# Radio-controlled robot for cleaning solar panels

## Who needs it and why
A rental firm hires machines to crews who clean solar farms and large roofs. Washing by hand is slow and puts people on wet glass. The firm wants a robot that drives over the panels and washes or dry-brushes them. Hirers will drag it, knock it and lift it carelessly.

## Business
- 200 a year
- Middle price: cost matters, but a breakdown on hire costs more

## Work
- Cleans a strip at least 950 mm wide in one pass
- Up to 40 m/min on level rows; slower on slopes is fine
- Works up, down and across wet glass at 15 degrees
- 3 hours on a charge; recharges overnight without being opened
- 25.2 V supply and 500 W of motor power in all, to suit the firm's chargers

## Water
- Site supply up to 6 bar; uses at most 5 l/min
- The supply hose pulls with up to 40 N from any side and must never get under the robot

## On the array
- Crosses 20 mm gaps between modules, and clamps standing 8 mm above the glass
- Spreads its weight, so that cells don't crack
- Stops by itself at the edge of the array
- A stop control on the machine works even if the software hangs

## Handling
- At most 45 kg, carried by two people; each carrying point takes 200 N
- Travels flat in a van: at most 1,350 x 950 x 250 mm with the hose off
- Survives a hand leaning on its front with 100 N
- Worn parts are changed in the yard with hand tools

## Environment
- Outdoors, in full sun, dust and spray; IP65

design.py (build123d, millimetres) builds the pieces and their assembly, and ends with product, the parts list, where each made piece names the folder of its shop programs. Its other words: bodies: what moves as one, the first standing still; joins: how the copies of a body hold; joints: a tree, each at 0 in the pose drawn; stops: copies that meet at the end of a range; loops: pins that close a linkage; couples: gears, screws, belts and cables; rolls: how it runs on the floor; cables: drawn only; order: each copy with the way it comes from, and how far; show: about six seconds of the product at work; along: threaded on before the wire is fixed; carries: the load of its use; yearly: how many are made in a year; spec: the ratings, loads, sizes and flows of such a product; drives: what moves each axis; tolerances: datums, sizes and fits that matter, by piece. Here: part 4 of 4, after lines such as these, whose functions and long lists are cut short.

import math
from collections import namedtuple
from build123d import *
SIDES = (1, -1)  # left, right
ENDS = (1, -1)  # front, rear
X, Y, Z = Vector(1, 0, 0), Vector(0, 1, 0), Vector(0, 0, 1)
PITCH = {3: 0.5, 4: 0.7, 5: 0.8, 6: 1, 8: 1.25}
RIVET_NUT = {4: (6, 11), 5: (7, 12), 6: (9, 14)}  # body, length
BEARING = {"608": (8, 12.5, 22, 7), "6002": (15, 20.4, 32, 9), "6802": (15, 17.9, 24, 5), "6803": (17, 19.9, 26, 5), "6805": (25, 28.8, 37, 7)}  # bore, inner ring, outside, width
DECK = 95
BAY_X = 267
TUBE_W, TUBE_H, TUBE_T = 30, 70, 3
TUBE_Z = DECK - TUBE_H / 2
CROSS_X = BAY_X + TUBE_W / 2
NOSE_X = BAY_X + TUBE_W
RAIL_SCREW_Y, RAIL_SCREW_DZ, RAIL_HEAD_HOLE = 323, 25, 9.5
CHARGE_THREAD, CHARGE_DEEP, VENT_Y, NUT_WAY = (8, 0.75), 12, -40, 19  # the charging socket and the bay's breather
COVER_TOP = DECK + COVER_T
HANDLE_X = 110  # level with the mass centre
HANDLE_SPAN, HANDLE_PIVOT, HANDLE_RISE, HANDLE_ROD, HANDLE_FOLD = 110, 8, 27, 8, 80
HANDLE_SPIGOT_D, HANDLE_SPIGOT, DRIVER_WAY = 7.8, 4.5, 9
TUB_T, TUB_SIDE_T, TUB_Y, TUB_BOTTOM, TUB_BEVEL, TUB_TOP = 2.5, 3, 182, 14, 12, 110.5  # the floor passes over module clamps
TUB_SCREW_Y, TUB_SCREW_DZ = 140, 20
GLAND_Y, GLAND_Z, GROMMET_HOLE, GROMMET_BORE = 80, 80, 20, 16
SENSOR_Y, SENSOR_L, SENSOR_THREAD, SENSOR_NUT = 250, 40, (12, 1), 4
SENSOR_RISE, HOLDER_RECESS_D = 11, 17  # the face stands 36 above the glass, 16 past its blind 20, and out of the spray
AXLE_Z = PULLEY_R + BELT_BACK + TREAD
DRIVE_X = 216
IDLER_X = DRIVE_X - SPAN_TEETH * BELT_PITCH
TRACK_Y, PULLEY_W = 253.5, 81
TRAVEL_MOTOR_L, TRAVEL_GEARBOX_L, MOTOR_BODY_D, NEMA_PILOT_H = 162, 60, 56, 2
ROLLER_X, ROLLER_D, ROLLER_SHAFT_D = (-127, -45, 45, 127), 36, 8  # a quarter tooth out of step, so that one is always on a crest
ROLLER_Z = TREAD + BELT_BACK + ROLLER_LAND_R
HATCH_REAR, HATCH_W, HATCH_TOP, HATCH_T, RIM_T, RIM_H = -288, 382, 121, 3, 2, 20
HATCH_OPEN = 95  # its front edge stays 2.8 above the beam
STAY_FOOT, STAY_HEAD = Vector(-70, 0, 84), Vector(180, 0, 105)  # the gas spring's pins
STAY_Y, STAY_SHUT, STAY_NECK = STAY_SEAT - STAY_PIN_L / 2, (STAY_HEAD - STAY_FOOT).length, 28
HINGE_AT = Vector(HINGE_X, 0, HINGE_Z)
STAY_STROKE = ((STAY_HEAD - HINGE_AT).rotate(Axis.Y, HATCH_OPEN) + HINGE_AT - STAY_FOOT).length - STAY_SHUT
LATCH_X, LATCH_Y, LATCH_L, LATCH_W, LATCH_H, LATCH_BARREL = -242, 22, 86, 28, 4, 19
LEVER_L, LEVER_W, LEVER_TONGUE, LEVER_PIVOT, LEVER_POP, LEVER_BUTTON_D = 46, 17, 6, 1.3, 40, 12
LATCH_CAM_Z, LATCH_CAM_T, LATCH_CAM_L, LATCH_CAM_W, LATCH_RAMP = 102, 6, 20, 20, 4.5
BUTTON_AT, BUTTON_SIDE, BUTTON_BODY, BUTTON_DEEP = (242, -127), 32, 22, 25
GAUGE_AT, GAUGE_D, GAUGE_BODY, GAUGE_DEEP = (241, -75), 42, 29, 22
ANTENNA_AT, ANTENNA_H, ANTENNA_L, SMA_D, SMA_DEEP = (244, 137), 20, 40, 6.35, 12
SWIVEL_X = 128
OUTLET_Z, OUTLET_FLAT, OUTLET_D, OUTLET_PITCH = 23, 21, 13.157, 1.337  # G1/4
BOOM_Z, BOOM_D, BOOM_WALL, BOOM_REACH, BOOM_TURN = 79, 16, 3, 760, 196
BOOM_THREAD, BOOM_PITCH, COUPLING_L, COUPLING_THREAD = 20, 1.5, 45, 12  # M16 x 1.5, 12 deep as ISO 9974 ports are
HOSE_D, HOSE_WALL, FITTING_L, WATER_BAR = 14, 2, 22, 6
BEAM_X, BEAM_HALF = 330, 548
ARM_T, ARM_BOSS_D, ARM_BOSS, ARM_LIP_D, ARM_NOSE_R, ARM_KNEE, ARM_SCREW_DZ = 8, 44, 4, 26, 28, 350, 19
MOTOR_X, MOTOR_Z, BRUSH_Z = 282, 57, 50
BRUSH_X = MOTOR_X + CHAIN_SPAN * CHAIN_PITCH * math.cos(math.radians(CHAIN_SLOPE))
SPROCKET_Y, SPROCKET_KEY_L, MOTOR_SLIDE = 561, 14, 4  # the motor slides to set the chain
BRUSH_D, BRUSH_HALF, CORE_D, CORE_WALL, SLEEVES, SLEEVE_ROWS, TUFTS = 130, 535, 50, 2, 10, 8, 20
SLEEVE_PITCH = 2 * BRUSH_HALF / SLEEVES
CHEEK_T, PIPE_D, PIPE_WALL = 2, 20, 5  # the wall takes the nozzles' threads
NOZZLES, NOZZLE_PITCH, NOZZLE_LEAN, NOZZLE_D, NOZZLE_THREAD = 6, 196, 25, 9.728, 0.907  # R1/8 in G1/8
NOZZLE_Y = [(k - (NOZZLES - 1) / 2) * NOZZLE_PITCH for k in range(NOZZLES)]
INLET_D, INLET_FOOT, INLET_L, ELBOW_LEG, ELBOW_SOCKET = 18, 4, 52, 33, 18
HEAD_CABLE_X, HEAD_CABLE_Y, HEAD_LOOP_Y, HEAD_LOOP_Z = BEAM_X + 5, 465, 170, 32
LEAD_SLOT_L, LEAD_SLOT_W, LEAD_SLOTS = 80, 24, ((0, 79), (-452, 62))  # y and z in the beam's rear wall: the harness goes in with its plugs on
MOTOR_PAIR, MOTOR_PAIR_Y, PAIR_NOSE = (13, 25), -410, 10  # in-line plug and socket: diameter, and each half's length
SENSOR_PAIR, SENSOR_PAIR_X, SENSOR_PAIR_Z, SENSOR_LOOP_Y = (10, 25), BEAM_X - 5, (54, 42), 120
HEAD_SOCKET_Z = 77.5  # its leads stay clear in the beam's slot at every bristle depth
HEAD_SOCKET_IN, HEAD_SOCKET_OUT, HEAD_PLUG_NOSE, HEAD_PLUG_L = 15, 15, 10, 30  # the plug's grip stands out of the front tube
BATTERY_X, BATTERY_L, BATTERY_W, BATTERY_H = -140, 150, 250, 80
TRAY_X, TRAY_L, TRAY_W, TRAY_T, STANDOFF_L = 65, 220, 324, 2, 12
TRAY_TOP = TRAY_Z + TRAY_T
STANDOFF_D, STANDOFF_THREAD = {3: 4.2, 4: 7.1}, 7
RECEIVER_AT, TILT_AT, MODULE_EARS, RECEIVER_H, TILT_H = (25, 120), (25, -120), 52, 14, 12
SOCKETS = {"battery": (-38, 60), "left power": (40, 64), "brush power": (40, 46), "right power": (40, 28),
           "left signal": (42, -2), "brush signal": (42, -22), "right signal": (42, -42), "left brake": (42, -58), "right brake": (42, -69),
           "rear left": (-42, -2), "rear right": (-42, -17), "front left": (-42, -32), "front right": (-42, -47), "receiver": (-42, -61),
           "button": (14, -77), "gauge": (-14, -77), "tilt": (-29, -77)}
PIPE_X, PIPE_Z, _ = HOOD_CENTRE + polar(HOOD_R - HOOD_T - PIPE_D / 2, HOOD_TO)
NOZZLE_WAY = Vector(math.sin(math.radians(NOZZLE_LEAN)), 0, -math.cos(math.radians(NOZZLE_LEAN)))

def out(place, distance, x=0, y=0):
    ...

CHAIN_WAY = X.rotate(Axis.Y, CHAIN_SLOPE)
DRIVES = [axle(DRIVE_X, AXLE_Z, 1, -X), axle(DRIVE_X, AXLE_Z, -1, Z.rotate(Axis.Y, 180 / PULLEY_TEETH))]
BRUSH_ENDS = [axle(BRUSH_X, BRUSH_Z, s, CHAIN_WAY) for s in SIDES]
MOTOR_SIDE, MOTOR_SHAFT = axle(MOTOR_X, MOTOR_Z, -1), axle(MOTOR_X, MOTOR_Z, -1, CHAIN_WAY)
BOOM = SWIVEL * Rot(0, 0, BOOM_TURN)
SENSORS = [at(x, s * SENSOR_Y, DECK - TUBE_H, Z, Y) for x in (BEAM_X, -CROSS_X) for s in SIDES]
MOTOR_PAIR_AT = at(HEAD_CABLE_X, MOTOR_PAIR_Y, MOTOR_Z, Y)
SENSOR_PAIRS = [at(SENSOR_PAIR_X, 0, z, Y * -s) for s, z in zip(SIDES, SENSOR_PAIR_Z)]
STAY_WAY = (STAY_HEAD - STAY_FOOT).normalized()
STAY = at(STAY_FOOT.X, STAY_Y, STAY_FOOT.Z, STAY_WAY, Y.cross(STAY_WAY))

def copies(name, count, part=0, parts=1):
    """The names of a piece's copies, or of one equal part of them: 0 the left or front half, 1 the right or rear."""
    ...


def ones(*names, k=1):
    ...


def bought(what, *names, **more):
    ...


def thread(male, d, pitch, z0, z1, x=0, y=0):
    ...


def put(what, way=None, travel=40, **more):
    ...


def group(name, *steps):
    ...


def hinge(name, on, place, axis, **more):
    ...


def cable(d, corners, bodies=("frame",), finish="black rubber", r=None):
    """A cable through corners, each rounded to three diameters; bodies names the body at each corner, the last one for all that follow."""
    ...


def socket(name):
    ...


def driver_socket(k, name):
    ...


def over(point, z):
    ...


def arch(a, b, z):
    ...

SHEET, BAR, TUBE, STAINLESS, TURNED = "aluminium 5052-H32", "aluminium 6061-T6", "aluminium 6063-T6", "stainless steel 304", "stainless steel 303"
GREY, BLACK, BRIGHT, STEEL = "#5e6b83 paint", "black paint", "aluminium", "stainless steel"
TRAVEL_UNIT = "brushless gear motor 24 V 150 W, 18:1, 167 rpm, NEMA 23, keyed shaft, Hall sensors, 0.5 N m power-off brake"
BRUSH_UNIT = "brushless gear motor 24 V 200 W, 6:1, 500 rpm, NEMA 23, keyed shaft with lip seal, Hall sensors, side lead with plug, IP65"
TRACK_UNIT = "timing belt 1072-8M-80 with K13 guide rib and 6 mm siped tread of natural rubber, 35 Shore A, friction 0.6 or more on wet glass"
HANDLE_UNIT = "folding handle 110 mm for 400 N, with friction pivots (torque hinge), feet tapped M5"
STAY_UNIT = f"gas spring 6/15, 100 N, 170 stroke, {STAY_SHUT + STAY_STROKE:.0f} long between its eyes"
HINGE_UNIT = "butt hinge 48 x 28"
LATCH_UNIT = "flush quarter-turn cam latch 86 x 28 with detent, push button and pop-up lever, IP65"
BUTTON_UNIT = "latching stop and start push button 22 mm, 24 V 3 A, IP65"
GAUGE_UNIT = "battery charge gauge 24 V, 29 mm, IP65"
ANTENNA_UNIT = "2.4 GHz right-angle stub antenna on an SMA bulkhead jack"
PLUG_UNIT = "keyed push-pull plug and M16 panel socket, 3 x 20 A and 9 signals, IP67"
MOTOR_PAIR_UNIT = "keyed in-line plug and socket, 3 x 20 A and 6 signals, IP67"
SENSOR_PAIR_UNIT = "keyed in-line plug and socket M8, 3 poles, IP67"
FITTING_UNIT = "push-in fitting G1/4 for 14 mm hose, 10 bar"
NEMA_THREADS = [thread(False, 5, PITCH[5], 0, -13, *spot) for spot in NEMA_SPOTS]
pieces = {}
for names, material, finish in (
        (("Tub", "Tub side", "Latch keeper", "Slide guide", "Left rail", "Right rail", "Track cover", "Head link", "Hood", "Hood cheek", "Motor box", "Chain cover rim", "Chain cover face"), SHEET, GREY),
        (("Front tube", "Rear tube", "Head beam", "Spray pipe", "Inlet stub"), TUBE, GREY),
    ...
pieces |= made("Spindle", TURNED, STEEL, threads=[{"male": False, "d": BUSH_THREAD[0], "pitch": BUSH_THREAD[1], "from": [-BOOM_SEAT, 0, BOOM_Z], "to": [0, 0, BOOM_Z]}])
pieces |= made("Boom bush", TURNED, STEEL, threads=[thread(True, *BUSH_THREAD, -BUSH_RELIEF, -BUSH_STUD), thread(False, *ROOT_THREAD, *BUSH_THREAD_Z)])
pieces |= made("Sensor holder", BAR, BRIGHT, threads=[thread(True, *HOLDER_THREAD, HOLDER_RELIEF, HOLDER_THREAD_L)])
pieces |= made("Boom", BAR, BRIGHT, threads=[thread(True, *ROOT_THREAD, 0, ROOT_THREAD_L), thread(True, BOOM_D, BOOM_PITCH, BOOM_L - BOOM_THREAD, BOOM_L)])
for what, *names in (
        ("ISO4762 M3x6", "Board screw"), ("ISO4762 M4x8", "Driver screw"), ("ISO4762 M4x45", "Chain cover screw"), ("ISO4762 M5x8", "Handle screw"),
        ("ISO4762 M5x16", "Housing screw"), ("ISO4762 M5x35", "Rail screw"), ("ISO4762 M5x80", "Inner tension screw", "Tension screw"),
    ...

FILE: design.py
for d, *names in ((4, "Cover nut", "Hinge rivet nut", "Box nut"), (5, "Hood nut"), (6, "Tub nut", "Link nut")):
    pieces |= bought(f"countersunk rivet nut M{d}", *names, finish=STEEL, material=STAINLESS, threads=[thread(False, d, PITCH[d], 0, -RIVET_NUT[d][1])])
for what, name, finish, material, grams, threads in (
        (TRAVEL_UNIT, "Travel motor", BLACK, "steel", 1850, NEMA_THREADS), (TRAVEL_UNIT, "Travel output", "steel", "steel", 50, None),
        (BRUSH_UNIT, "Brush motor", BLACK, "steel", 1750, NEMA_THREADS), (BRUSH_UNIT, "Brush output", "steel", "steel", 50, None),
        (TRACK_UNIT, "Track belt", "#e9e6df rubber", "TPU", 510, None), (TRACK_UNIT, "Track tread", "#b3262e rubber", "rubber NR", 510, None),
        ("nickel-plated roller chain 06B-1, 42 links with a joining link, greased", "Chain", "steel", "steel", 165, None),
        ("roller sleeve 130 x 106.5, bore 50.5, nylon bristles on a polypropylene hub", "Bristle sleeve", "black plastic", "nylon bristles", 210, None),
        (HANDLE_UNIT, "Handle post", STEEL, STAINLESS, 12, [thread(False, 5, PITCH[5], -HANDLE_SPIGOT, 3)]), (HANDLE_UNIT, "Handle bail", STEEL, STAINLESS, 56, None),
        (HINGE_UNIT, "Lower leaf", BLACK, STAINLESS, 16, None), (HINGE_UNIT, "Upper leaf", BLACK, STAINLESS, 14, None),
        (LATCH_UNIT, "Latch housing", "chrome", "zinc", 70, [thread(True, LATCH_BARREL, 1, 0, -12)]),
        (LATCH_UNIT, "Latch core", "chrome", "zinc", 14, [thread(False, 4, PITCH[4], *(LATCH_CAM_Z - LATCH_CAM_T - HATCH_TOP + z for z in (0, 10)))]), (LATCH_UNIT, "Latch lever", "chrome", "zinc", 12, None),
        (LATCH_UNIT, "Latch cam", "zinc steel", "steel", 20, None), ("panel nut M19 x 1", "Latch nut", "zinc steel", "steel", 3, [thread(False, LATCH_BARREL, 1, 0, 3)]),
        (BUTTON_UNIT, "Stop button", "#e9dfe2 plastic", "PC", 25, [thread(True, BUTTON_BODY, 1, 0, -12)]), ("panel nut M22 x 1", "Button nut", "zinc steel", "steel", 4, [thread(False, BUTTON_BODY, 1, 0, 3)]),
        (GAUGE_UNIT, "Charge gauge", "#3c3f46 plastic", "PC", 25, [thread(True, GAUGE_BODY, 1.5, 0, -12)]), ("panel nut M29 x 1.5", "Gauge nut", "black plastic", "PA6", 2, [thread(False, GAUGE_BODY, 1.5, 0, 3)]),
        (ANTENNA_UNIT, "Antenna base", "brass", "brass", 9, [thread(True, SMA_D, 0.706, 0, -SMA_DEEP)]), (ANTENNA_UNIT, "Antenna", "black plastic", "TPE", 2, None),
        ("SMA jack nut 1/4-36", "Antenna nut", "brass", "brass", 0.4, [thread(False, SMA_D, 0.706, 0, 2)]),
        (FITTING_UNIT, "Outlet fitting", "chrome", "brass", 42, [thread(True, OUTLET_D, OUTLET_PITCH, 0, -8)]), (FITTING_UNIT, "Outlet collet", "black plastic", "acetal (POM)", 1, None),
        ("push-in union elbow for 14 mm hose, 10 bar", "Inlet elbow", "black plastic", "PBT-GF30", 28, None),
        ("flat fan nozzle R1/8, 110 degrees, 0.5 l/min at 3 bar", "Nozzle", "brass", "brass", 11, [thread(True, NOZZLE_D, NOZZLE_THREAD, 0.5, -6)]),
        ("hose quick coupling with strainer, M16 x 1.5 female", "Hose coupling", "brass", "brass", 95, [thread(False, BOOM_D, BOOM_PITCH, 0, COUPLING_THREAD)]),
        ("ball spring plunger 8 x 9 with collar, plain body, 20 to 35 N", "Detent", STEEL, STAINLESS, 3, None),
        ("round-headed screw plug M10 x 1 with bonded seal", "Spindle plug", STEEL, STAINLESS, 7, [thread(True, 10, 1, 0, -7)]),
        ("circlip DIN 471 15 x 1", "Circlip", STEEL, "stainless spring steel 301", 0.6, None), ("circlip DIN 471 15 x 1", "Stub circlip", STEEL, "stainless spring steel 301", 0.6, None),
        (STAY_UNIT, "Stay rod", "chrome", "steel", 55, None), (STAY_UNIT, "Stay tube", BLACK, "steel", 85, None),
        ("shoulder screw ISO 7379 6 x 10, M5, 12.9", "Stay pin", "blackened steel", "steel", 6, [thread(True, 5, PITCH[5], 0, -9.5)]),
        ("bonded seal M5", "Travel motor seal", STEEL, STAINLESS, 0.3, None), ("bonded seal M6", "Tub seal", STEEL, STAINLESS, 0.5, None), ("bonded seal M8", "Carrier seal", STEEL, STAINLESS, 0.7, None),
        ("spacer ring 8 x 12 x 1.5", "Roller washer", STEEL, STAINLESS, 0.7, None),
        ("blind self-clinching standoff M4 x 12", "Tray standoff", STEEL, STAINLESS, 3, [thread(False, 4, PITCH[4], STANDOFF_L, STANDOFF_L - STANDOFF_THREAD)]),
        ("thin lock nut M12 x 1, 17 across flats", "Sensor nut", "chrome", "brass", 4, [thread(False, *SENSOR_THREAD, 0, SENSOR_NUT)]),
        (PLUG_UNIT, "Head socket", "chrome", "brass", 30, [thread(True, 16, 1.5, 0, -10)]), (PLUG_UNIT, "Head plug", "chrome", "brass", 26, None),
        *((MOTOR_PAIR_UNIT, name, "black plastic", "TPU", 8, None) for name in ("Motor plug", "Motor socket")),
        *((SENSOR_PAIR_UNIT, name, "black plastic", "TPU", 4, None) for name in ("Sensor plug", "Sensor socket")),
        ("oval rubber grommet for a slot 24 x 80 x 3", "Slot grommet", "black rubber", "rubber EPDM", 3, None),
        ("charging socket M8 x 0.75 with lead and cap, 5 A, IP67", "Charge socket", "black plastic", "brass", 8, [thread(True, *CHARGE_THREAD, 0, -CHARGE_DEEP)]),
        ("membrane breather plug M12 x 1.5, IP68", "Breather", "black plastic", "PA6", 2, [thread(True, 12, 1.5, 0, -8)]),
        ("radial lip seal 28 x 37 x 6, NBR", "Shaft seal", "black rubber", "rubber NBR", 5, None),
        ("parallel key DIN 6885 A 5 x 5 x 32", "Drive key", STEEL, "stainless steel 316", 6, None), ("parallel key DIN 6885 A 5 x 5 x 14", "Sprocket key", STEEL, "stainless steel 316", 3, None),
        ("parallel key DIN 6885 A 5 x 5 x 20", "Motor key", STEEL, "stainless steel 316", 4, None),
        *(("large washer ISO 7093 M6", name, STEEL, STAINLESS, 3, None) for name in ("Block washer", "Shaft washer")),
        ("large washer ISO 7093 M8", "Carrier washer", STEEL, STAINLESS, 6, None),
        ("lithium-ion battery pack 25.2 V 25.6 Ah with protection board and thermistor, XT60 lead and separate charging port", "Battery", "#2458a8 plastic", "ABS", 4500, None),
        ("brushless motor driver 24 V 15 A, 30 A peak, with current limit", "Motor driver", "black anodised aluminium", "aluminium", 190, None),
        ("2.4 GHz radio receiver 5 V with failsafe and return channel, serial output and input", "Receiver", "black plastic", "ABS", 20, None),
        ("two-axis tilt sensor 5 V, serial output", "Tilt sensor", "black plastic", "ABS", 20, None),
        ("ultrasonic edge sensor M12, 20 to 150 mm, 24 V, NPN, IP67", "Edge sensor", "chrome", "brass", 22, [thread(True, *SENSOR_THREAD, 0, SENSOR_L - 8)]),
        *(("gland lock nut M12 x 1.5", name, "black plastic", "PA6", 1, [thread(False, 12, 1.5, 0, 4)]) for name in ("Sensor gland nut", "Charge gland nut", "Breather nut")),
        ("panel nut M16 x 1.5", "Head socket nut", "chrome", "brass", 4, [thread(False, 16, 1.5, 0, 4)]),
        ("rubber grommet 16 x 20 x 3", "Grommet", "black rubber", "rubber EPDM", 1, None), ("blind rubber grommet 20 x 3", "Blind grommet", "#6fae4a rubber", "rubber EPDM", 1, None)):
    pieces |= bought(what, name, finish=finish, material=material, grams=grams, **({"threads": threads} if threads else {}))
pieces |= bought("ISO7380 M4x10", "Hinge screw", finish="blackened steel") | bought("ORING 17x2", "Swivel seal", material="rubber EPDM") | bought("ORING 44x2", "Flange seal", material="rubber EPDM")
pieces |= bought("ORING 11x1.5", "Boom seal", material="rubber EPDM")
pieces |= bought("GLAND M12", "Sensor gland", "Charge gland")
pieces["Circlip"]["flexible"] = pieces["Stub circlip"]["flexible"] = True

bodies = {"frame": []}
joints, couples, drives, joins = [], [], [], []

for i, (s, side) in enumerate(zip(SIDES, ("left", "right"))):
    k = i + 1
    bodies[f"{side} drive"] = ones("Travel output", "Motor key", "Drive shaft", "Drive key", "Drive pulley", "Pulley spacer", "Socket bearing inner", "Rail bearing inner", "Shaft washer", "Shaft screw", k=k)
    bodies[f"{side} idler"] = [f"Idler pulley-{k}", *copies("Idler bearing outer", 4, i, 2)]
    bodies[f"{side} handle"] = [f"Handle bail-{k}"]
    joints += [hinge(f"{side} drive", "frame", (DRIVE_X, s * TRACK_Y, AXLE_Z), Y), hinge(f"{side} idler", "frame", (IDLER_X, s * TRACK_Y, AXLE_Z), Y),
               hinge(f"{side} handle", "frame", (HANDLE_X, s * RAIL_SCREW_Y, COVER_TOP + HANDLE_PIVOT), X * s, range=[-i * HANDLE_FOLD, 98.5 - i * HANDLE_FOLD], holds_by=[f"Handle post-{2 * k}", f"Handle bail-{k}"])]
    couples += [{"follows": f"{side} idler", "drive": f"{side} drive", "between": ones("Idler pulley", "Drive pulley", k=k), "belt": f"Track belt-{k}"}]
    # 150 W at 3000 rpm is 0.477 N m; x 18 x 0.8 gives 6.8 N m, and 167 rpm x 240 mm gives 40 m/min.
    # On a slope the controller turns the brush so that it sweeps downhill; its drag, 68 N at most, then never adds to the slope's 101 N and the hose's 40.
    # With 2 s to speed up, the treads must pass 150 N up 15 degrees and 161 N across; at a friction of 0.6, with 40 N standing on the bristles, they pass 202.
    # With its track's own drag a side then needs 3.5 N m, and 5.3 in a turn; its brake holds 9 N m against 2.7.
    drives += [{"joint": f"{side} drive", "by": ones("Travel motor", "Travel output", k=k), "rated": 6.8, "peak": 13.6, "speed": 1000, "brake": True}]
    for n, x in enumerate(ROLLER_X):
        name, m = f"{side} roller {n + 1}", i * len(ROLLER_X) + n
        bodies[name] = [f"Roller-{m + 1}", *copies("Roller bearing outer", 16, m, 8)]
        joints += [hinge(name, "frame", (x, s * TRACK_Y, ROLLER_Z), Y)]
        couples += [{"follows": name, "drive": f"{side} drive", "between": [f"Roller-{m + 1}", f"Drive pulley-{k}"], "belt": f"Track belt-{k}"}]
        joins += [[ring, f"Roller-{m + 1}", "press"] for ring in copies("Roller bearing outer", 16, m, 8)]
    joins += [[f"Socket bearing inner-{k}", f"Drive shaft-{k}", "press"], [f"Detent-{k}", "Swivel body-1", "press"],
              [f"Shaft seal-{k}", f"Inner housing-{k}", "press"], [f"Hub pin-{k}", f"Brush hub-{k}", "press"],  # both are sold oversize, and drawn at their nominal size
              [f"Tub side-{k}", "Tub-1", "weld"], [f"Slide guide-{k}", f"Tub side-{k}", "weld"], [f"Hatch rib-{k}", "Hatch top-1", "weld"], [f"Battery pad-{k}", "Battery strap-1", "glue"],
              [f"{('Idle', 'Driven')[i]} stub-1", f"Brush hub-{k}", "press"], [f"Brush hub-{k}", "Brush core-1", "glue"],  # retaining compound, at 0.6 MPa under the chain's pull; the pin backs it up
              *([ring, f"Idler pulley-{k}", "press"] for ring in copies("Idler bearing outer", 4, i, 2)),
              *([nut, f"{side.title()} rail-1", "press"] for nut in copies("Rail nut", 8, i, 2)),
              [f"Hood cheek-{k}", "Hood-1", "weld"], [f"Hood cheek-{k}", "Spray pipe-1", "weld"]]
bodies["brush motor"] = ones("Brush output", "Sprocket", "Sprocket key", "Sprocket set screw")
bodies["brush"] = [*ones("Brush core", "Idle stub", "Stub circlip", "Driven stub"), *ones("Sprocket", "Sprocket key", "Sprocket set screw", k=2), *copies("Bristle sleeve", SLEEVES), *copies("Disc screw", 6),
                   *(c for name in ("Brush hub", "Hub pin", "Brush disc", "Brush bearing inner") for c in copies(name, 2))]
bodies["hatch"] = [*ones("Hatch top", "Hatch rim", "Hatch gasket", "Hatch liner", "Latch housing", "Latch nut", "Stop button", "Button nut", "Charge gauge", "Gauge nut", "Antenna base", "Antenna nut", "Antenna",
                         "Swivel doubler", "Swivel body", "Flange seal", "Outlet fitting", "Outlet collet", "Stay lug", "Swivel bearing outer", "Tail bearing outer"), "Stay pin-2",
                   *copies("Upper leaf", 2), *copies("Hinge screw", 8, 0, 2), *copies("Hinge nut", 4), *copies("Swivel screw", 4), *copies("Swivel seal", 3), *copies("Detent", 2), *copies("Hatch rib", 2)]
bodies["stay"], bodies["stay tube"] = ones("Stay rod"), ones("Stay tube")
bodies["latch"], bodies["latch lever"] = ones("Latch core", "Latch cam", "Latch screw"), ones("Latch lever")
bodies["boom"] = ones("Spindle", "Spindle plug", "Circlip", "Boom", "Boom bush", "Boom seal", "Hose coupling", "Swivel bearing inner", "Tail bearing inner")
joints += [hinge("brush motor", "frame", (MOTOR_X, -SPROCKET_Y, MOTOR_Z), Y), hinge("brush", "frame", (BRUSH_X, 0, BRUSH_Z), Y),
           hinge("hatch", "frame", HINGE_AT, Y, range=[0, HATCH_OPEN], after={"latch lever": LEVER_POP, "latch": 90}, holds_by=ones("Stay tube", "Stay rod")),
           hinge("stay", "frame", STAY.position, Y), {**hinge("stay tube", "stay", STAY.position, STAY_WAY, range=[0, STAY_STROKE]), "type": "slide"},
           hinge("latch", "hatch", (LATCH_X, LATCH_Y, HATCH_TOP), Z, range=[0, 90], after={"latch lever": LEVER_POP}, holds_by=ones("Latch housing", "Latch core")),
           hinge("latch lever", "latch", (LATCH_X, LATCH_Y, HATCH_TOP + LEVER_PIVOT), -X, range=[0, LEVER_POP], holds_by=ones("Latch core", "Latch lever")),
           hinge("boom", "hatch", (SWIVEL_X, 0, HATCH_TOP), Z)]
couples += [{"follows": "brush", "drive": "brush motor", "between": ["Sprocket-2", "Sprocket-1"], "belt": "Chain-1"}]
# 200 W at 3000 rpm is 0.64 N m; x 6 x 0.9 gives 3.4 N m at 500 rpm.
drives += [{"joint": "brush motor", "by": ones("Brush motor", "Brush output"), "rated": 3.4, "peak": 6.8, "speed": 3000, "brake": False}]
# All welds are TIG with 5356 filler, made before the powder coat; the tub's and the water way's are tight, the hood's long seam is stitched.
# Screws without a lock nut get medium threadlocker; the water way's threads and the swivel's four screws get thread sealant.
# The four tension screws are not torqued: each draws its belt tight with about 200 N, and is turned from outside the rear wall; the inner nuts are caged, and need no spanner.
#   Each stays set in its nut's nylon ring: 0.2 N m or more, against the 0.03 with which the belt would turn it back.
# Each nozzle's taper thread is turned on until its slot lies along the pipe: the fans, 221 wide on the glass, then overlap.
# The outer drive housings are tightened last, with the shaft turning and the belt slack, so that each settles on its shaft's axis.
# The brush motor is set by a gauge before the chain is closed; a spanner reaches its hexagon screws behind the chain to set it again.
# All ball bearings are stainless, with two rubber seals; the 6002 and 608 have C3 clearance. Parts in the hatch come with their own panel gaskets.
joins += [["Swivel doubler-1", "Hatch top-1", "weld"], ["Hatch rim-1", "Hatch top-1", "weld"], ["Chain cover rim-1", "Chain cover face-1", "weld"],
          ["Inlet stub-1", "Spray pipe-1", "weld"], ["Hood-1", "Spray pipe-1", "weld"], ["Hatch gasket-1", "Hatch top-1", "glue"], ["Hatch liner-1", "Hatch top-1", "glue"],
          ["Latch keeper-1", "Tub-1", "weld"], ["Stay boss-1", "Tub side-1", "weld"], ["Stay lug-1", "Hatch top-1", "weld"],
          ["Brush bearing outer-1", "End arm-1", "press"], ["Brush bearing inner-2", "Driven stub-1", "press"],
          ["Swivel bearing outer-1", "Swivel body-1", "press"], ["Tail bearing outer-1", "Swivel body-1", "press"],
          ["Inlet elbow-1", "Inlet stub-1", "press"],  # the elbow's toothed collet grips the stub and lets go by hand
          # Clinched: the sheet flows into an undercut in each stud, standoff and nut
          *([c, "Tub-1", "press"] for c in copies("Battery stud", 4) + copies("Tray standoff", 6)), *([c, "Tray-1", "press"] for c in copies("Board standoff", 6) + copies("Tray nut", 10)),
          *([c, tube, "crimp"] for i, tube in enumerate(ones("Front tube", "Rear tube")) for c in copies("Tub nut", 8, i, 2) + copies("Cover nut", 8, i, 2)),
          *([c, "Front tube-1", "crimp"] for c in copies("Hinge rivet nut", 4)),
          *([c, "Head beam-1", "crimp"] for c in copies("Link nut", 4) + copies("Hood nut", 5) + ["Box nut-1"])]

order = [put("Tub-1"), put("Tub side-1", Y), put("Tub side-2", -Y), put("Latch keeper-1", X), put("Slide guide-1", Y), put("Slide guide-2", -Y), put("Stay boss-1", -Y),
         put(copies("Battery stud", 4) + copies("Tray standoff", 6), -Z, 20),
         put("Head socket-1", X, 20), put("Head socket nut-1", -X, 20),
         put([*copies("Sensor gland", 2), "Charge gland-1"], path=[list(X * 25), list(Z * 70)]), put([*copies("Sensor gland nut", 2), "Charge gland nut-1", "Breather-1"], -X, 10), put("Breather nut-1", X, 10)]
order += [group(f"sensor {k}", put(f"Sensor holder-{k}"), put(f"Edge sensor-{k}", Z, 10), put(f"Sensor nut-{k}", Z, 40)) for k in range(1, len(SENSORS) + 1)]
for i, (e, end) in enumerate(zip(ENDS, ("Front", "Rear"))):
    order += [group(f"{end} member", put(f"{end} tube-1"), put(f"{end} plug-1", Y), put(f"{end} plug-2", -Y), put(copies("Tub nut", 8, i, 2), X * -e, 20), put(copies("Cover nut", 8, i, 2), Z, 20),
                    *(put(f"@sensor {n}", -Z, 55) for n in (3, 4) if e < 0), put([*copies("Hinge rivet nut", 4), "Grommet-1"] if e > 0 else "Charge socket-1", X * e, 20)),
              put(f"@{end} member", X * e, 20), put(copies("Tub seal", 8, i, 2), X * -e, 6), put(copies("Tub screw", 8, i, 2), X * -e, 20)]
for i, (s, side) in enumerate(zip(SIDES, ("left", "right"))):
    k, way = i + 1, Y * s
    inner, outer = 2 * i + 1, 2 * i + 2
    radial = Plane(DRIVES[i]).x_dir
    order += [put(ones("Travel motor", "Travel output", k=k), path=[list(way * -32), list(X * -10), list(Z * 110)]), put(f"Motor key-{k}", radial, 8),
              group(f"{side} shaft", put(f"Drive shaft-{k}"), put(ones("Socket bearing inner", "Socket bearing outer", k=k), -way, 12), put(f"Drive key-{k}", radial, 8)),
              group(f"{side} cartridge", put(f"Inner housing-{k}"), put(f"@{side} shaft", way, 20), put(f"Shaft seal-{k}", way, 120), put(f"Motor gasket-{k}", -way, 8)),
              put(f"@{side} cartridge", way), put(copies("Travel motor seal", 8, i, 2), way, 6), put(copies("Travel motor screw", 8, i, 2), way),
              put(f"Inner slide-{k}", way, 20), put(f"Tension nut-{k + 2}", way, 15),
              group(f"{side} idler pulley", put(f"Idler pulley-{k}"), put(ones("Idler bearing inner", "Idler bearing outer", k=inner), -way, 15), put(ones("Idler bearing inner", "Idler bearing outer", k=outer), way, 15),
                    put(f"Idler axle-{k}", -way, 110), put(f"Pulley spacer-{k + 2}", way, 20))]
    for m in range(i * len(ROLLER_X), (i + 1) * len(ROLLER_X)):
        order += [group(f"roller {m + 1}", put(f"Roller-{m + 1}"), *(put(ones("Roller bearing inner", "Roller bearing outer", k=2 * m + n), way * (2 * n - 3), 12) for n in (1, 2)),
                        put(f"Roller axle-{m + 1}", way, 90), *(put(f"Roller washer-{2 * m + n}", way * (2 * n - 3), 6) for n in (1, 2)))]
    screws = copies("Roller screw", 16, i, 2)
    order += [group(f"{side} carrier", put(f"Carrier plate-{inner}"), put(f"Carrier axle-{k}", way), *(put(f"@roller {m + 1}", way, 10) for m in range(i * len(ROLLER_X), (i + 1) * len(ROLLER_X))),
                    put(screws[::2], -way, 15), put(f"Carrier plate-{outer}", way, 25), put(screws[1::2], way, 15), put(f"Inner sleeve-{k}", -way, 30), put(f"Outer sleeve-{k}", way, 20),
                    put(f"@{side} idler pulley", -X, 60)),
              put(f"@{side} carrier", way, 150), put(f"Carrier seal-{k}", -way, 6), put(f"Carrier screw-{inner}", -way, 25),
              # The belt's rib can't pass between the drive pulley and the front tube: the pulley is laid in the belt, and both go on together, with the idler right forward
              group(f"{side} track", put(f"Drive pulley-{k}"), put(ones("Track belt", "Track tread", k=k), way, 90)),
              put(f"@{side} track", way, 125), put(f"Inner tension screw-{k}", -X, 85),
              put(f"Pulley spacer-{k}", way, 20), put(f"Slide block-{k}", way, 20),
              put(ones("Rail bearing inner", "Rail bearing outer", k=k), way, 15), put(f"Shaft washer-{k}", way, 6), put(f"Shaft screw-{k}", way, 15), put(f"Outer housing-{k}", way, 15),
              group(f"{side} rail", put(f"{side.title()} rail-1"), *(put(copies("Rail nut", 8, 2 * i + n, 4), X * -e, 6) for n, e in enumerate(ENDS))),
              put(f"@{side} rail", way, 25), *(put(copies("Rail screw", 8, 2 * i + n, 4), X * e) for n, e in enumerate(ENDS)),
              put([*copies("Housing washer", 4, i, 2), f"Carrier washer-{k}", f"Tension plate-{k}"], way, 20),
              put([*copies("Housing screw", 4, i, 2), f"Carrier screw-{outer}", *copies("Slide screw", 4, i, 2)], way, 25), put(f"Tension screw-{k}", -X, 85), put(f"Tension nut-{k}", X, 10),
              put(f"Track cover-{k}", Z, 10), put([*copies("Handle post", 4, i, 2), f"Handle bail-{k}"], Z, 20),
              put(copies("Handle washer", 4, i, 2), -Z, 6), put(copies("Handle screw", 4, i, 2), -Z, 12)]
order += [put(copies("Cover washer", 8), Z, 6), put(copies("Cover screw", 8), Z, 15),
          group("controls", put("Tray-1"), put(copies("Board standoff", 6) + copies("Tray nut", 10), -Z, 15), put("Control board-1", Z, 10), put(copies("Board screw", 6), Z, 10),
                put([*copies("Motor driver", 3), "Receiver-1", "Tilt sensor-1"], Z, 10), put(copies("Driver screw", 10), Z, 12)),
          put("@controls", Z, 100), put(copies("Tray screw", 6), Z, 15),
          put("Battery cradle-1", Z, 105), put(ones("Stay rod", "Stay tube"), Z, 50), put("Stay pin-1", -Y, 25),
          put("Battery-1", Z, 105), group("strap", put("Battery strap-1"), put(copies("Battery pad", 2), -Z, 10)), put("@strap", Z, 105), put(copies("Battery washer", 4), Z, 15), put(copies("Battery nut", 4), Z, 15),
          group("swivel", put("Swivel body-1"), put("Swivel seal-3", -Z, 25), put("Swivel seal-2", Z, 35), put("Swivel seal-1", Z, 15),
                put(ones("Tail bearing inner", "Tail bearing outer"), -Z, 10), put(ones("Swivel bearing inner", "Swivel bearing outer"), Z, 10),
                put("Spindle-1", Z, 70), put("Circlip-1", -Z, 8), put("Detent-1", Y, 12), put("Detent-2", -Y, 12), put("Spindle plug-1", Z, 15), put("Flange seal-1", -Z, 25)),
          group("lid", put("Hatch top-1"), put("Hatch rim-1", -Z, 10), put(ones("Stay lug", "Swivel doubler"), -Z, 25), put(copies("Hatch rib", 2), -Z, 25), put(ones("Hatch gasket", "Hatch liner"), -Z, 25),
                put("@swivel", Z, 30), put(copies("Swivel screw", 4), Z, 20), put(ones("Outlet fitting", "Outlet collet"), X, 12),
                put(ones("Latch housing", "Latch core", "Latch lever"), Z, 30), put(ones("Stop button", "Charge gauge"), Z, 30), put(ones("Antenna base", "Antenna"), Z, 15),
                put(ones("Latch nut", "Button nut", "Gauge nut", "Antenna nut"), -Z, 30), put("Latch cam-1", -Z, 10), put("Latch screw-1", -Z, 12),
                put(ones("Lower leaf", "Upper leaf"), X, 10), put(ones("Lower leaf", "Upper leaf", k=2), X, 10), put(copies("Hinge screw", 8, 0, 2), X, 15), put(copies("Hinge nut", 4), -X, 8)),
          put("@lid", path=[list(X * 8.3), list(Z * 40)]), put(copies("Hinge screw", 8, 1, 2), X, 15),
          put("Stay pin-2", -Y, 25),  # it goes in with the hatch swung open
          group("hood", put("Spray pipe-1"), put("Inlet stub-1", Z, 10), put("Hood cheek-1", Y, 10), put("Hood cheek-2", -Y, 10),  # welded all round, and tested under pressure
                put("Hood-1", Z, 70), put(copies("Nozzle", NOZZLES), NOZZLE_WAY, 10), put("Inlet elbow-1", Z, 25)),
          group("idle hub", put("Brush hub-1"), put("Idle stub-1", Y)), group("driven hub", put("Brush hub-2"), put("Driven stub-1", -Y)),
          group("brush", put("Brush core-1"), put("@idle hub", Y), put("@driven hub", -Y),  # the bond cures with the stubs in line between centres
                # The pins' holes are then reamed in line through core, hub and stub
                put(copies("Hub pin", 2), Plane(BRUSH_ENDS[1]).y_dir, 55), put("Brush disc-2", -Y, 50), put(copies("Disc screw", 6, 1, 2), -Y, 15),
                *(put(c, Y, 2 * BRUSH_HALF + 50 - n * SLEEVE_PITCH) for n, c in enumerate(copies("Bristle sleeve", SLEEVES))), put("Brush disc-1", Y, 50), put(copies("Disc screw", 6, 0, 2), Y, 15)),
          group("brush drive", put("Drive plate-1"), put(ones("Brush bearing inner", "Brush bearing outer", k=2), Y, 15), put("@brush", Y, 35)),
          group("end bearing", put("End arm-1"), put(ones("Brush bearing inner", "Brush bearing outer"), -Y, 15)),
          group("chain cover", put("Chain cover face-1"), put("Chain cover rim-1", Y)),
          group("head", put("Head beam-1"), put(copies("Link nut", 4) + copies("Slot grommet", 2), -X, 20), put(copies("Hood nut", 5), X, 20), put("Box nut-1", Z, 15),
                # The harness is drawn in from the middle slot to the motor's; each sensor's lead is led out of the middle slot, plugged in there and pushed back
                put("@sensor 1", -Z, 55), put("@sensor 2", -Z, 55),
                *(put(ones("Sensor plug", "Sensor socket", k=k), path=[list(Z * (LEAD_SLOTS[0][1] - SENSOR_PAIR_Z[k - 1])), list(X * -30)]) for k in (2, 1)),
                put("Arm block-1", Y, 110), put("Arm block-2", -Y, 110), put("Blind grommet-1", -X, 20),
                *(put(copies(name, 4, i, 2), Z * s, 20) for i, s in enumerate(SIDES) for name in ("Block washer", "Block screw")),
                put(copies("Head link", 2), -X, 10), put(copies("Link bolt", 4), -X, 20), put("@hood", X, 10), put(copies("Hood screw", 5), X, 15),
                put("@brush drive", -Z, 120), put(copies("Head washer", 8, 3, 4), -Y, 6), put(copies("Arm screw", 4, 1, 2), -Y, 30),
                put("@end bearing", Y, 35), put("Stub circlip-1", Y, 25), put(copies("Head washer", 8, 2, 4), Y, 6), put(copies("Arm screw", 4, 0, 2), Y, 30)),
          put("Head plug-1", X, 45), put("@head", X, 50),
          *(step for i, s in enumerate(SIDES) for step in (put(copies("Head washer", 8, i, 4), Y * s, 6), put(copies("Link screw", 4, i, 2), Y * s, 25))),
          # The motor is plugged in outside its slot, and follows the pair in; its lead runs along the slot as the shaft enters the drive plate
          put(ones("Motor plug", "Motor socket"), path=[list(Y * (LEAD_SLOTS[1][0] - MOTOR_PAIR_Y)), list(Z * (LEAD_SLOTS[1][1] - MOTOR_Z)), list(X * -40)]),
          put(ones("Brush motor", "Brush output"), path=[list(Y * 32), list(X * -80)]), put(copies("Brush motor washer", 4), -Y, 6), put(copies("Brush motor screw", 4), -Y, 20),
          put(copies("Sprocket key", 2), CHAIN_WAY, 8), put(copies("Sprocket", 2), -Y, 20), put(copies("Sprocket set screw", 2), Plane(MOTOR_SHAFT).y_dir, 10),
          put("Chain-1", in_place="wound"), put("Chain cover gasket-1", -Y), put("@chain cover", -Y), put(copies("Chain cover washer", 4), -Y, 6), put(copies("Chain cover screw", 4), -Y, 50),
          put("Motor box-1", -X, 90), put(copies("Box screw", 2), Z, 15),
          put("Boom bush-1", Plane(BOOM).x_dir, 15), put("Boom seal-1", Plane(BOOM).x_dir, 20), put("Boom-1", Plane(BOOM).x_dir, 20), put("Hose coupling-1", Plane(BOOM).x_dir, 15)]

# Electrics
# Battery rail: 25.2 V pack (29.4 V full), 24 A at full load and about 8 A in use, by a 2 x 4 mm2 lead to the board's XT60 plug and its 30 A maxi blade fuse, in a 50 A holder.
#   It is charged in place, at 5 A, through the capped socket in the rear wall and the pack's own charging port.
# Motor rail: the battery rail behind the board's 40 A relay and its shunt. Each driver (7, 7 and 9.3 A) has its own 15 A mini blade fuse, XT30 plug and 2 x 1.5 mm2 lead.
#   A driver takes twice that for a second, which its fuse and plug bear; the controller reads the shunt, and eases the drives when together they reach 30 A.
# Switched rail: the battery rail behind a 2 A fuse, a polarity diode and the stop button, 1 A. It feeds the relay's coil, both brakes, the gauge, the sensors and the 5 V converter,
#   so the button opens the relay and drops the brakes without the controller.
# Logic rail: 5 V, 0.5 A from the board's converter, for the controller, the shunt's amplifier, the tilt sensor and the receiver.
# Each motor and its Hall sensors: a 3 x 1.5 + 5 x 0.14 mm2 cable from its driver. Each driver: a five-core signal lead from the board.
# Each brake: a two-core lead from its switch on the board. Each edge sensor: a three-core lead to its input. Button, gauge, tilt sensor and receiver: a lead each to the board.
#   The 5 V leads of the tilt sensor and the receiver end in JST PH plugs, and the edge sensors' 25 V leads in JST XH, so neither fits the other's socket.
# The head's harness is made on the bench: the head plug, and three leads that end in sockets for the brush motor and the two front sensors. An open sensor lead reads as an edge.
# The hatch's three leads lie in loops that let it open. The harness's loops in the beam let the unbolted head come 100 forward, and its plug is then pulled by hand.
# The tilt sensor holds the speed to 25 m/min on slopes over 3 degrees, and to 12 m/min down more than 10. The front sensors lead the drive pulleys by 114.
#   An edge stop allows 20 for a gap between modules, 50 ms for the brakes, and treads worn to a friction of 0.4. Down 3, 10 and 15 degrees, with the hose's 40 N pulling downhill,
#   it takes 146, 116 and 110, where 185, 177 and 171 would tip the robot off; with the 40 N hanging on the boom straight ahead it takes 113, 77 and 45 of 134, 125 and 118.
# Low charge and edge stops are reported on the handset, by the receiver's return channel; its four-core lead carries a serial line each way.
PLUG_TAIL_X, SOCKET_TAIL_X, MOTOR_CORE_Z, SENSOR_CORE_Z = BAY_X + HEAD_SOCKET_OUT + HEAD_PLUG_L, BAY_X - TUB_T - HEAD_SOCKET_IN, HEAD_SOCKET_Z - 2.5, HEAD_SOCKET_Z + 3
cables = [cable(7, [(BATTERY_X + BATTERY_L / 2, SOCKETS["battery"][1], 84), over(socket("battery"), 84), socket("battery")], finish="red rubber"),
          cable(4, [(CHARGE_DEEP - NOSE_X, 0, TUBE_Z), (BATTERY_X - BATTERY_L / 2, 0, TUBE_Z)], finish="red rubber"),
          cable(7, [(MOTOR_X + MOTOR_BODY_D / 2, -HEAD_CABLE_Y, MOTOR_Z), (HEAD_CABLE_X, -HEAD_CABLE_Y, MOTOR_Z), out(MOTOR_PAIR_AT, -MOTOR_PAIR[1]).position]),
          cable(7, [out(MOTOR_PAIR_AT, MOTOR_PAIR[1]).position, (HEAD_CABLE_X, -355, MOTOR_Z), *((HEAD_CABLE_X + 3, y, 86) for y in (-295, -200)),  # over the right sensor
                    *((HEAD_CABLE_X, y, z) for y, z in ((-110, HEAD_LOOP_Z), (HEAD_LOOP_Y, HEAD_LOOP_Z), (HEAD_LOOP_Y, MOTOR_CORE_Z), (0, MOTOR_CORE_Z))), (PLUG_TAIL_X, 0, MOTOR_CORE_Z)]),
          cable(7, [(SOCKET_TAIL_X, 0, MOTOR_CORE_Z), over(driver_socket(2, "motor"), MOTOR_CORE_Z), driver_socket(2, "motor")], r=21),
          cable(3, arch(socket("receiver"), Vector(RECEIVER_AT[0] - 12, RECEIVER_AT[1], TRAY_TOP + RECEIVER_H), 100)),
          cable(3, arch(socket("tilt"), Vector(*TILT_AT, TRAY_TOP + TILT_H), 66))]
for i, (s, side) in enumerate(zip(SIDES, ("left", "right"))):
    motor_top, sensor_top = AXLE_Z + MOTOR_BODY_D / 2, DECK - TUBE_H + SENSOR_RISE + SENSOR_L
    front, rear = socket(f"front {side}"), socket(f"rear {side}")
    lead_z, pair_z, core_y, wall_x, loop_x = sensor_top + 13.5, SENSOR_PAIR_Z[i], s * 2.1, SENSOR_PAIR_X - 4, SENSOR_PAIR_X + 1
    along_tube = [(-CROSS_X, s * SENSOR_Y, sensor_top), (-CROSS_X, s * SENSOR_Y, lead_z), *((-CROSS_X - 7, s * y, z) for y, z in ((SENSOR_Y - 30, lead_z), (TUB_SCREW_Y, GLAND_Z), (GLAND_Y, GLAND_Z)))]
    along_beam = [(BEAM_X, s * SENSOR_Y, sensor_top), (BEAM_X, s * SENSOR_Y, lead_z), *((wall_x, s * y, z) for y, z in ((SENSOR_Y - 30, lead_z), (190, lead_z), (140, pair_z), (90, pair_z))),
                  (SENSOR_PAIR_X, s * 50, pair_z), out(SENSOR_PAIRS[i], -SENSOR_PAIR[1]).position]
    loop = [(loop_x, -s * SENSOR_LOOP_Y, pair_z), (loop_x, -s * SENSOR_LOOP_Y, SENSOR_CORE_Z), (loop_x, -core_y, SENSOR_CORE_Z), (PLUG_TAIL_X, -core_y, SENSOR_CORE_Z)]
    cables += [cable(7, arch(Vector(DRIVE_X, s * 52, motor_top), driver_socket(i, "motor"), 103)),
               cable(3, arch(Vector(DRIVE_X, s * 30, motor_top), socket(f"{side} brake"), 91 + 4 * i)),
               cable(4, along_beam), cable(4, [out(SENSOR_PAIRS[i], SENSOR_PAIR[1]).position, *loop]),
               cable(4, [(SOCKET_TAIL_X, core_y, SENSOR_CORE_Z), (200, core_y, SENSOR_CORE_Z), over(front, 98), front]),
               cable(4, [*along_tube, (-228, s * GLAND_Y, GLAND_Z), (-228, s * TUB_SCREW_Y, GLAND_Z), (-60, s * TUB_SCREW_Y, 73), over(rear, 73), rear])]  # beside the battery
for i, name in enumerate(("left", "right", "brush")):
    cables += [cable(5, arch(socket(f"{name} power"), driver_socket(i, "power"), 72 + 6 * i), finish="red rubber"),
               cable(4, arch(socket(f"{name} signal"), driver_socket(i, "signal"), 67 + 9 * i), finish="grey rubber")]
for (x, y), deep, end in ((BUTTON_AT, BUTTON_DEEP, socket("button")), (GAUGE_AT, GAUGE_DEEP, socket("gauge")),
                          (ANTENNA_AT, SMA_DEEP, Vector(RECEIVER_AT[0] + 12, RECEIVER_AT[1], TRAY_TOP + RECEIVER_H))):
    cables += [cable(3, [(x, y, HATCH_TOP - deep), (x, y, 85), (100, y, 88), (-45, y, 88), (-45, y - math.copysign(35, y), 88), over(end, 88), end], ("hatch", "hatch", "frame"))]
# The link hose, 14 x 10 polyurethane, fitted for washing, and pulled off for dry brushing or to open the hatch
ELBOW_Z = PIPE_Z + INLET_FOOT + INLET_L + ELBOW_LEG - ELBOW_SOCKET
cables += [{"d": HOSE_D, "finish": "#e0261c plastic", "through": [
    ["hatch", [SWIVEL_X + OUTLET_FLAT + 2, 0, HATCH_TOP + OUTLET_Z], list(X)], ["hatch", [SWIVEL_X + OUTLET_FLAT + FITTING_L + 10, 0, HATCH_TOP + OUTLET_Z], list(X)],
    ["frame", [PIPE_X - ELBOW_LEG - 10, 0, ELBOW_Z], list(X)], ["frame", [PIPE_X - ELBOW_LEG + ELBOW_SOCKET, 0, ELBOW_Z], list(X)]]}]

n7_seats = {"Idler pulley": (BEARING["6002"][3] / 2, PULLEY_W - BEARING["6002"][3] / 2), "End arm": (ARM_T / 2,)}  # drawn in the middle of their band

product = {
    "name": "Tracked solar panel cleaning robot", "yearly": 200,
    "pieces": pieces, "bodies": bodies, "joins": joins, "joints": joints, "couples": couples, "drives": drives, "cables": cables, "order": order,
    "loops": [{"between": ["stay tube", "hatch"], "at": list(STAY_HEAD + Y * STAY_Y), "axis": list(Y)}],
    "stops": [{"joint": "hatch", "at": HATCH_OPEN, "between": ["Stay rod-1", "Stay tube-1"]}],
    "rolls": {"along": list(X), "wheels": [["left drive", "Drive pulley-1"], ["right drive", "Drive pulley-2"]]},
    "show": [{"move": {"roll": 500, "brush motor": 1800, "boom": -30}, "seconds": 3, "steady": True},
             {"move": {"roll": 0, "brush motor": 3600, "boom": 160}, "seconds": 3, "steady": True}],
    "tolerances": {"together": [["Brush hub", name] for name in ("Brush core", "Idle stub", "Driven stub")],
                   **{name: {"features": [{"at": [0, 0, z], "size": "JS7", "ra": 0.8} for z in seats]} for name, seats in n7_seats.items()}},
    "carries": [{"on": ["Hose coupling-1"], "newtons": 40}],  # the supply hose's whole drag, straight down on the boom's tip
    "spec": {"grams": 38000,
             "volts": 25.2, "watts": 500, "ip": 65, "run_hours": 3,
             "mates": [["Swivel body-1", "G1/4"], ["Spray pipe-1", "G1/8"]],
             "loads": [{"on": "Hose coupling-1", "newtons": 40, "way": list(Plane(BOOM).x_dir)}, {"in": "Swivel body-1", "bar": WATER_BAR}, {"in": "Spray pipe-1", "bar": WATER_BAR},
                       {"on": "Handle bail-1", "newtons": 200, "way": list(Z)}, {"joint": "hatch", "newtons": 100},
                       {"on": "Hood-1", "newtons": 100, "way": list(-Z), "at": [PIPE_X, NOZZLE_PITCH, PIPE_Z + PIPE_D / 2]}],
             "flows": [{"of": "water", "bar": WATER_BAR, "bore": 3, "in": list((BOOM * Pos(BOOM_REACH - 3, 0, BOOM_Z)).position), "out": [SWIVEL_X + OUTLET_FLAT + FITTING_L - 3, 0, HATCH_TOP + OUTLET_Z]},
                       *({"of": "water", "bar": WATER_BAR, "bore": 1, "in": [PIPE_X - ELBOW_LEG + 3, 0, ELBOW_Z], "out": list(Vector(PIPE_X, y, PIPE_Z) + NOZZLE_WAY * (PIPE_D / 2 + 9))} for y in NOZZLE_Y[::NOZZLES - 1])]},
}
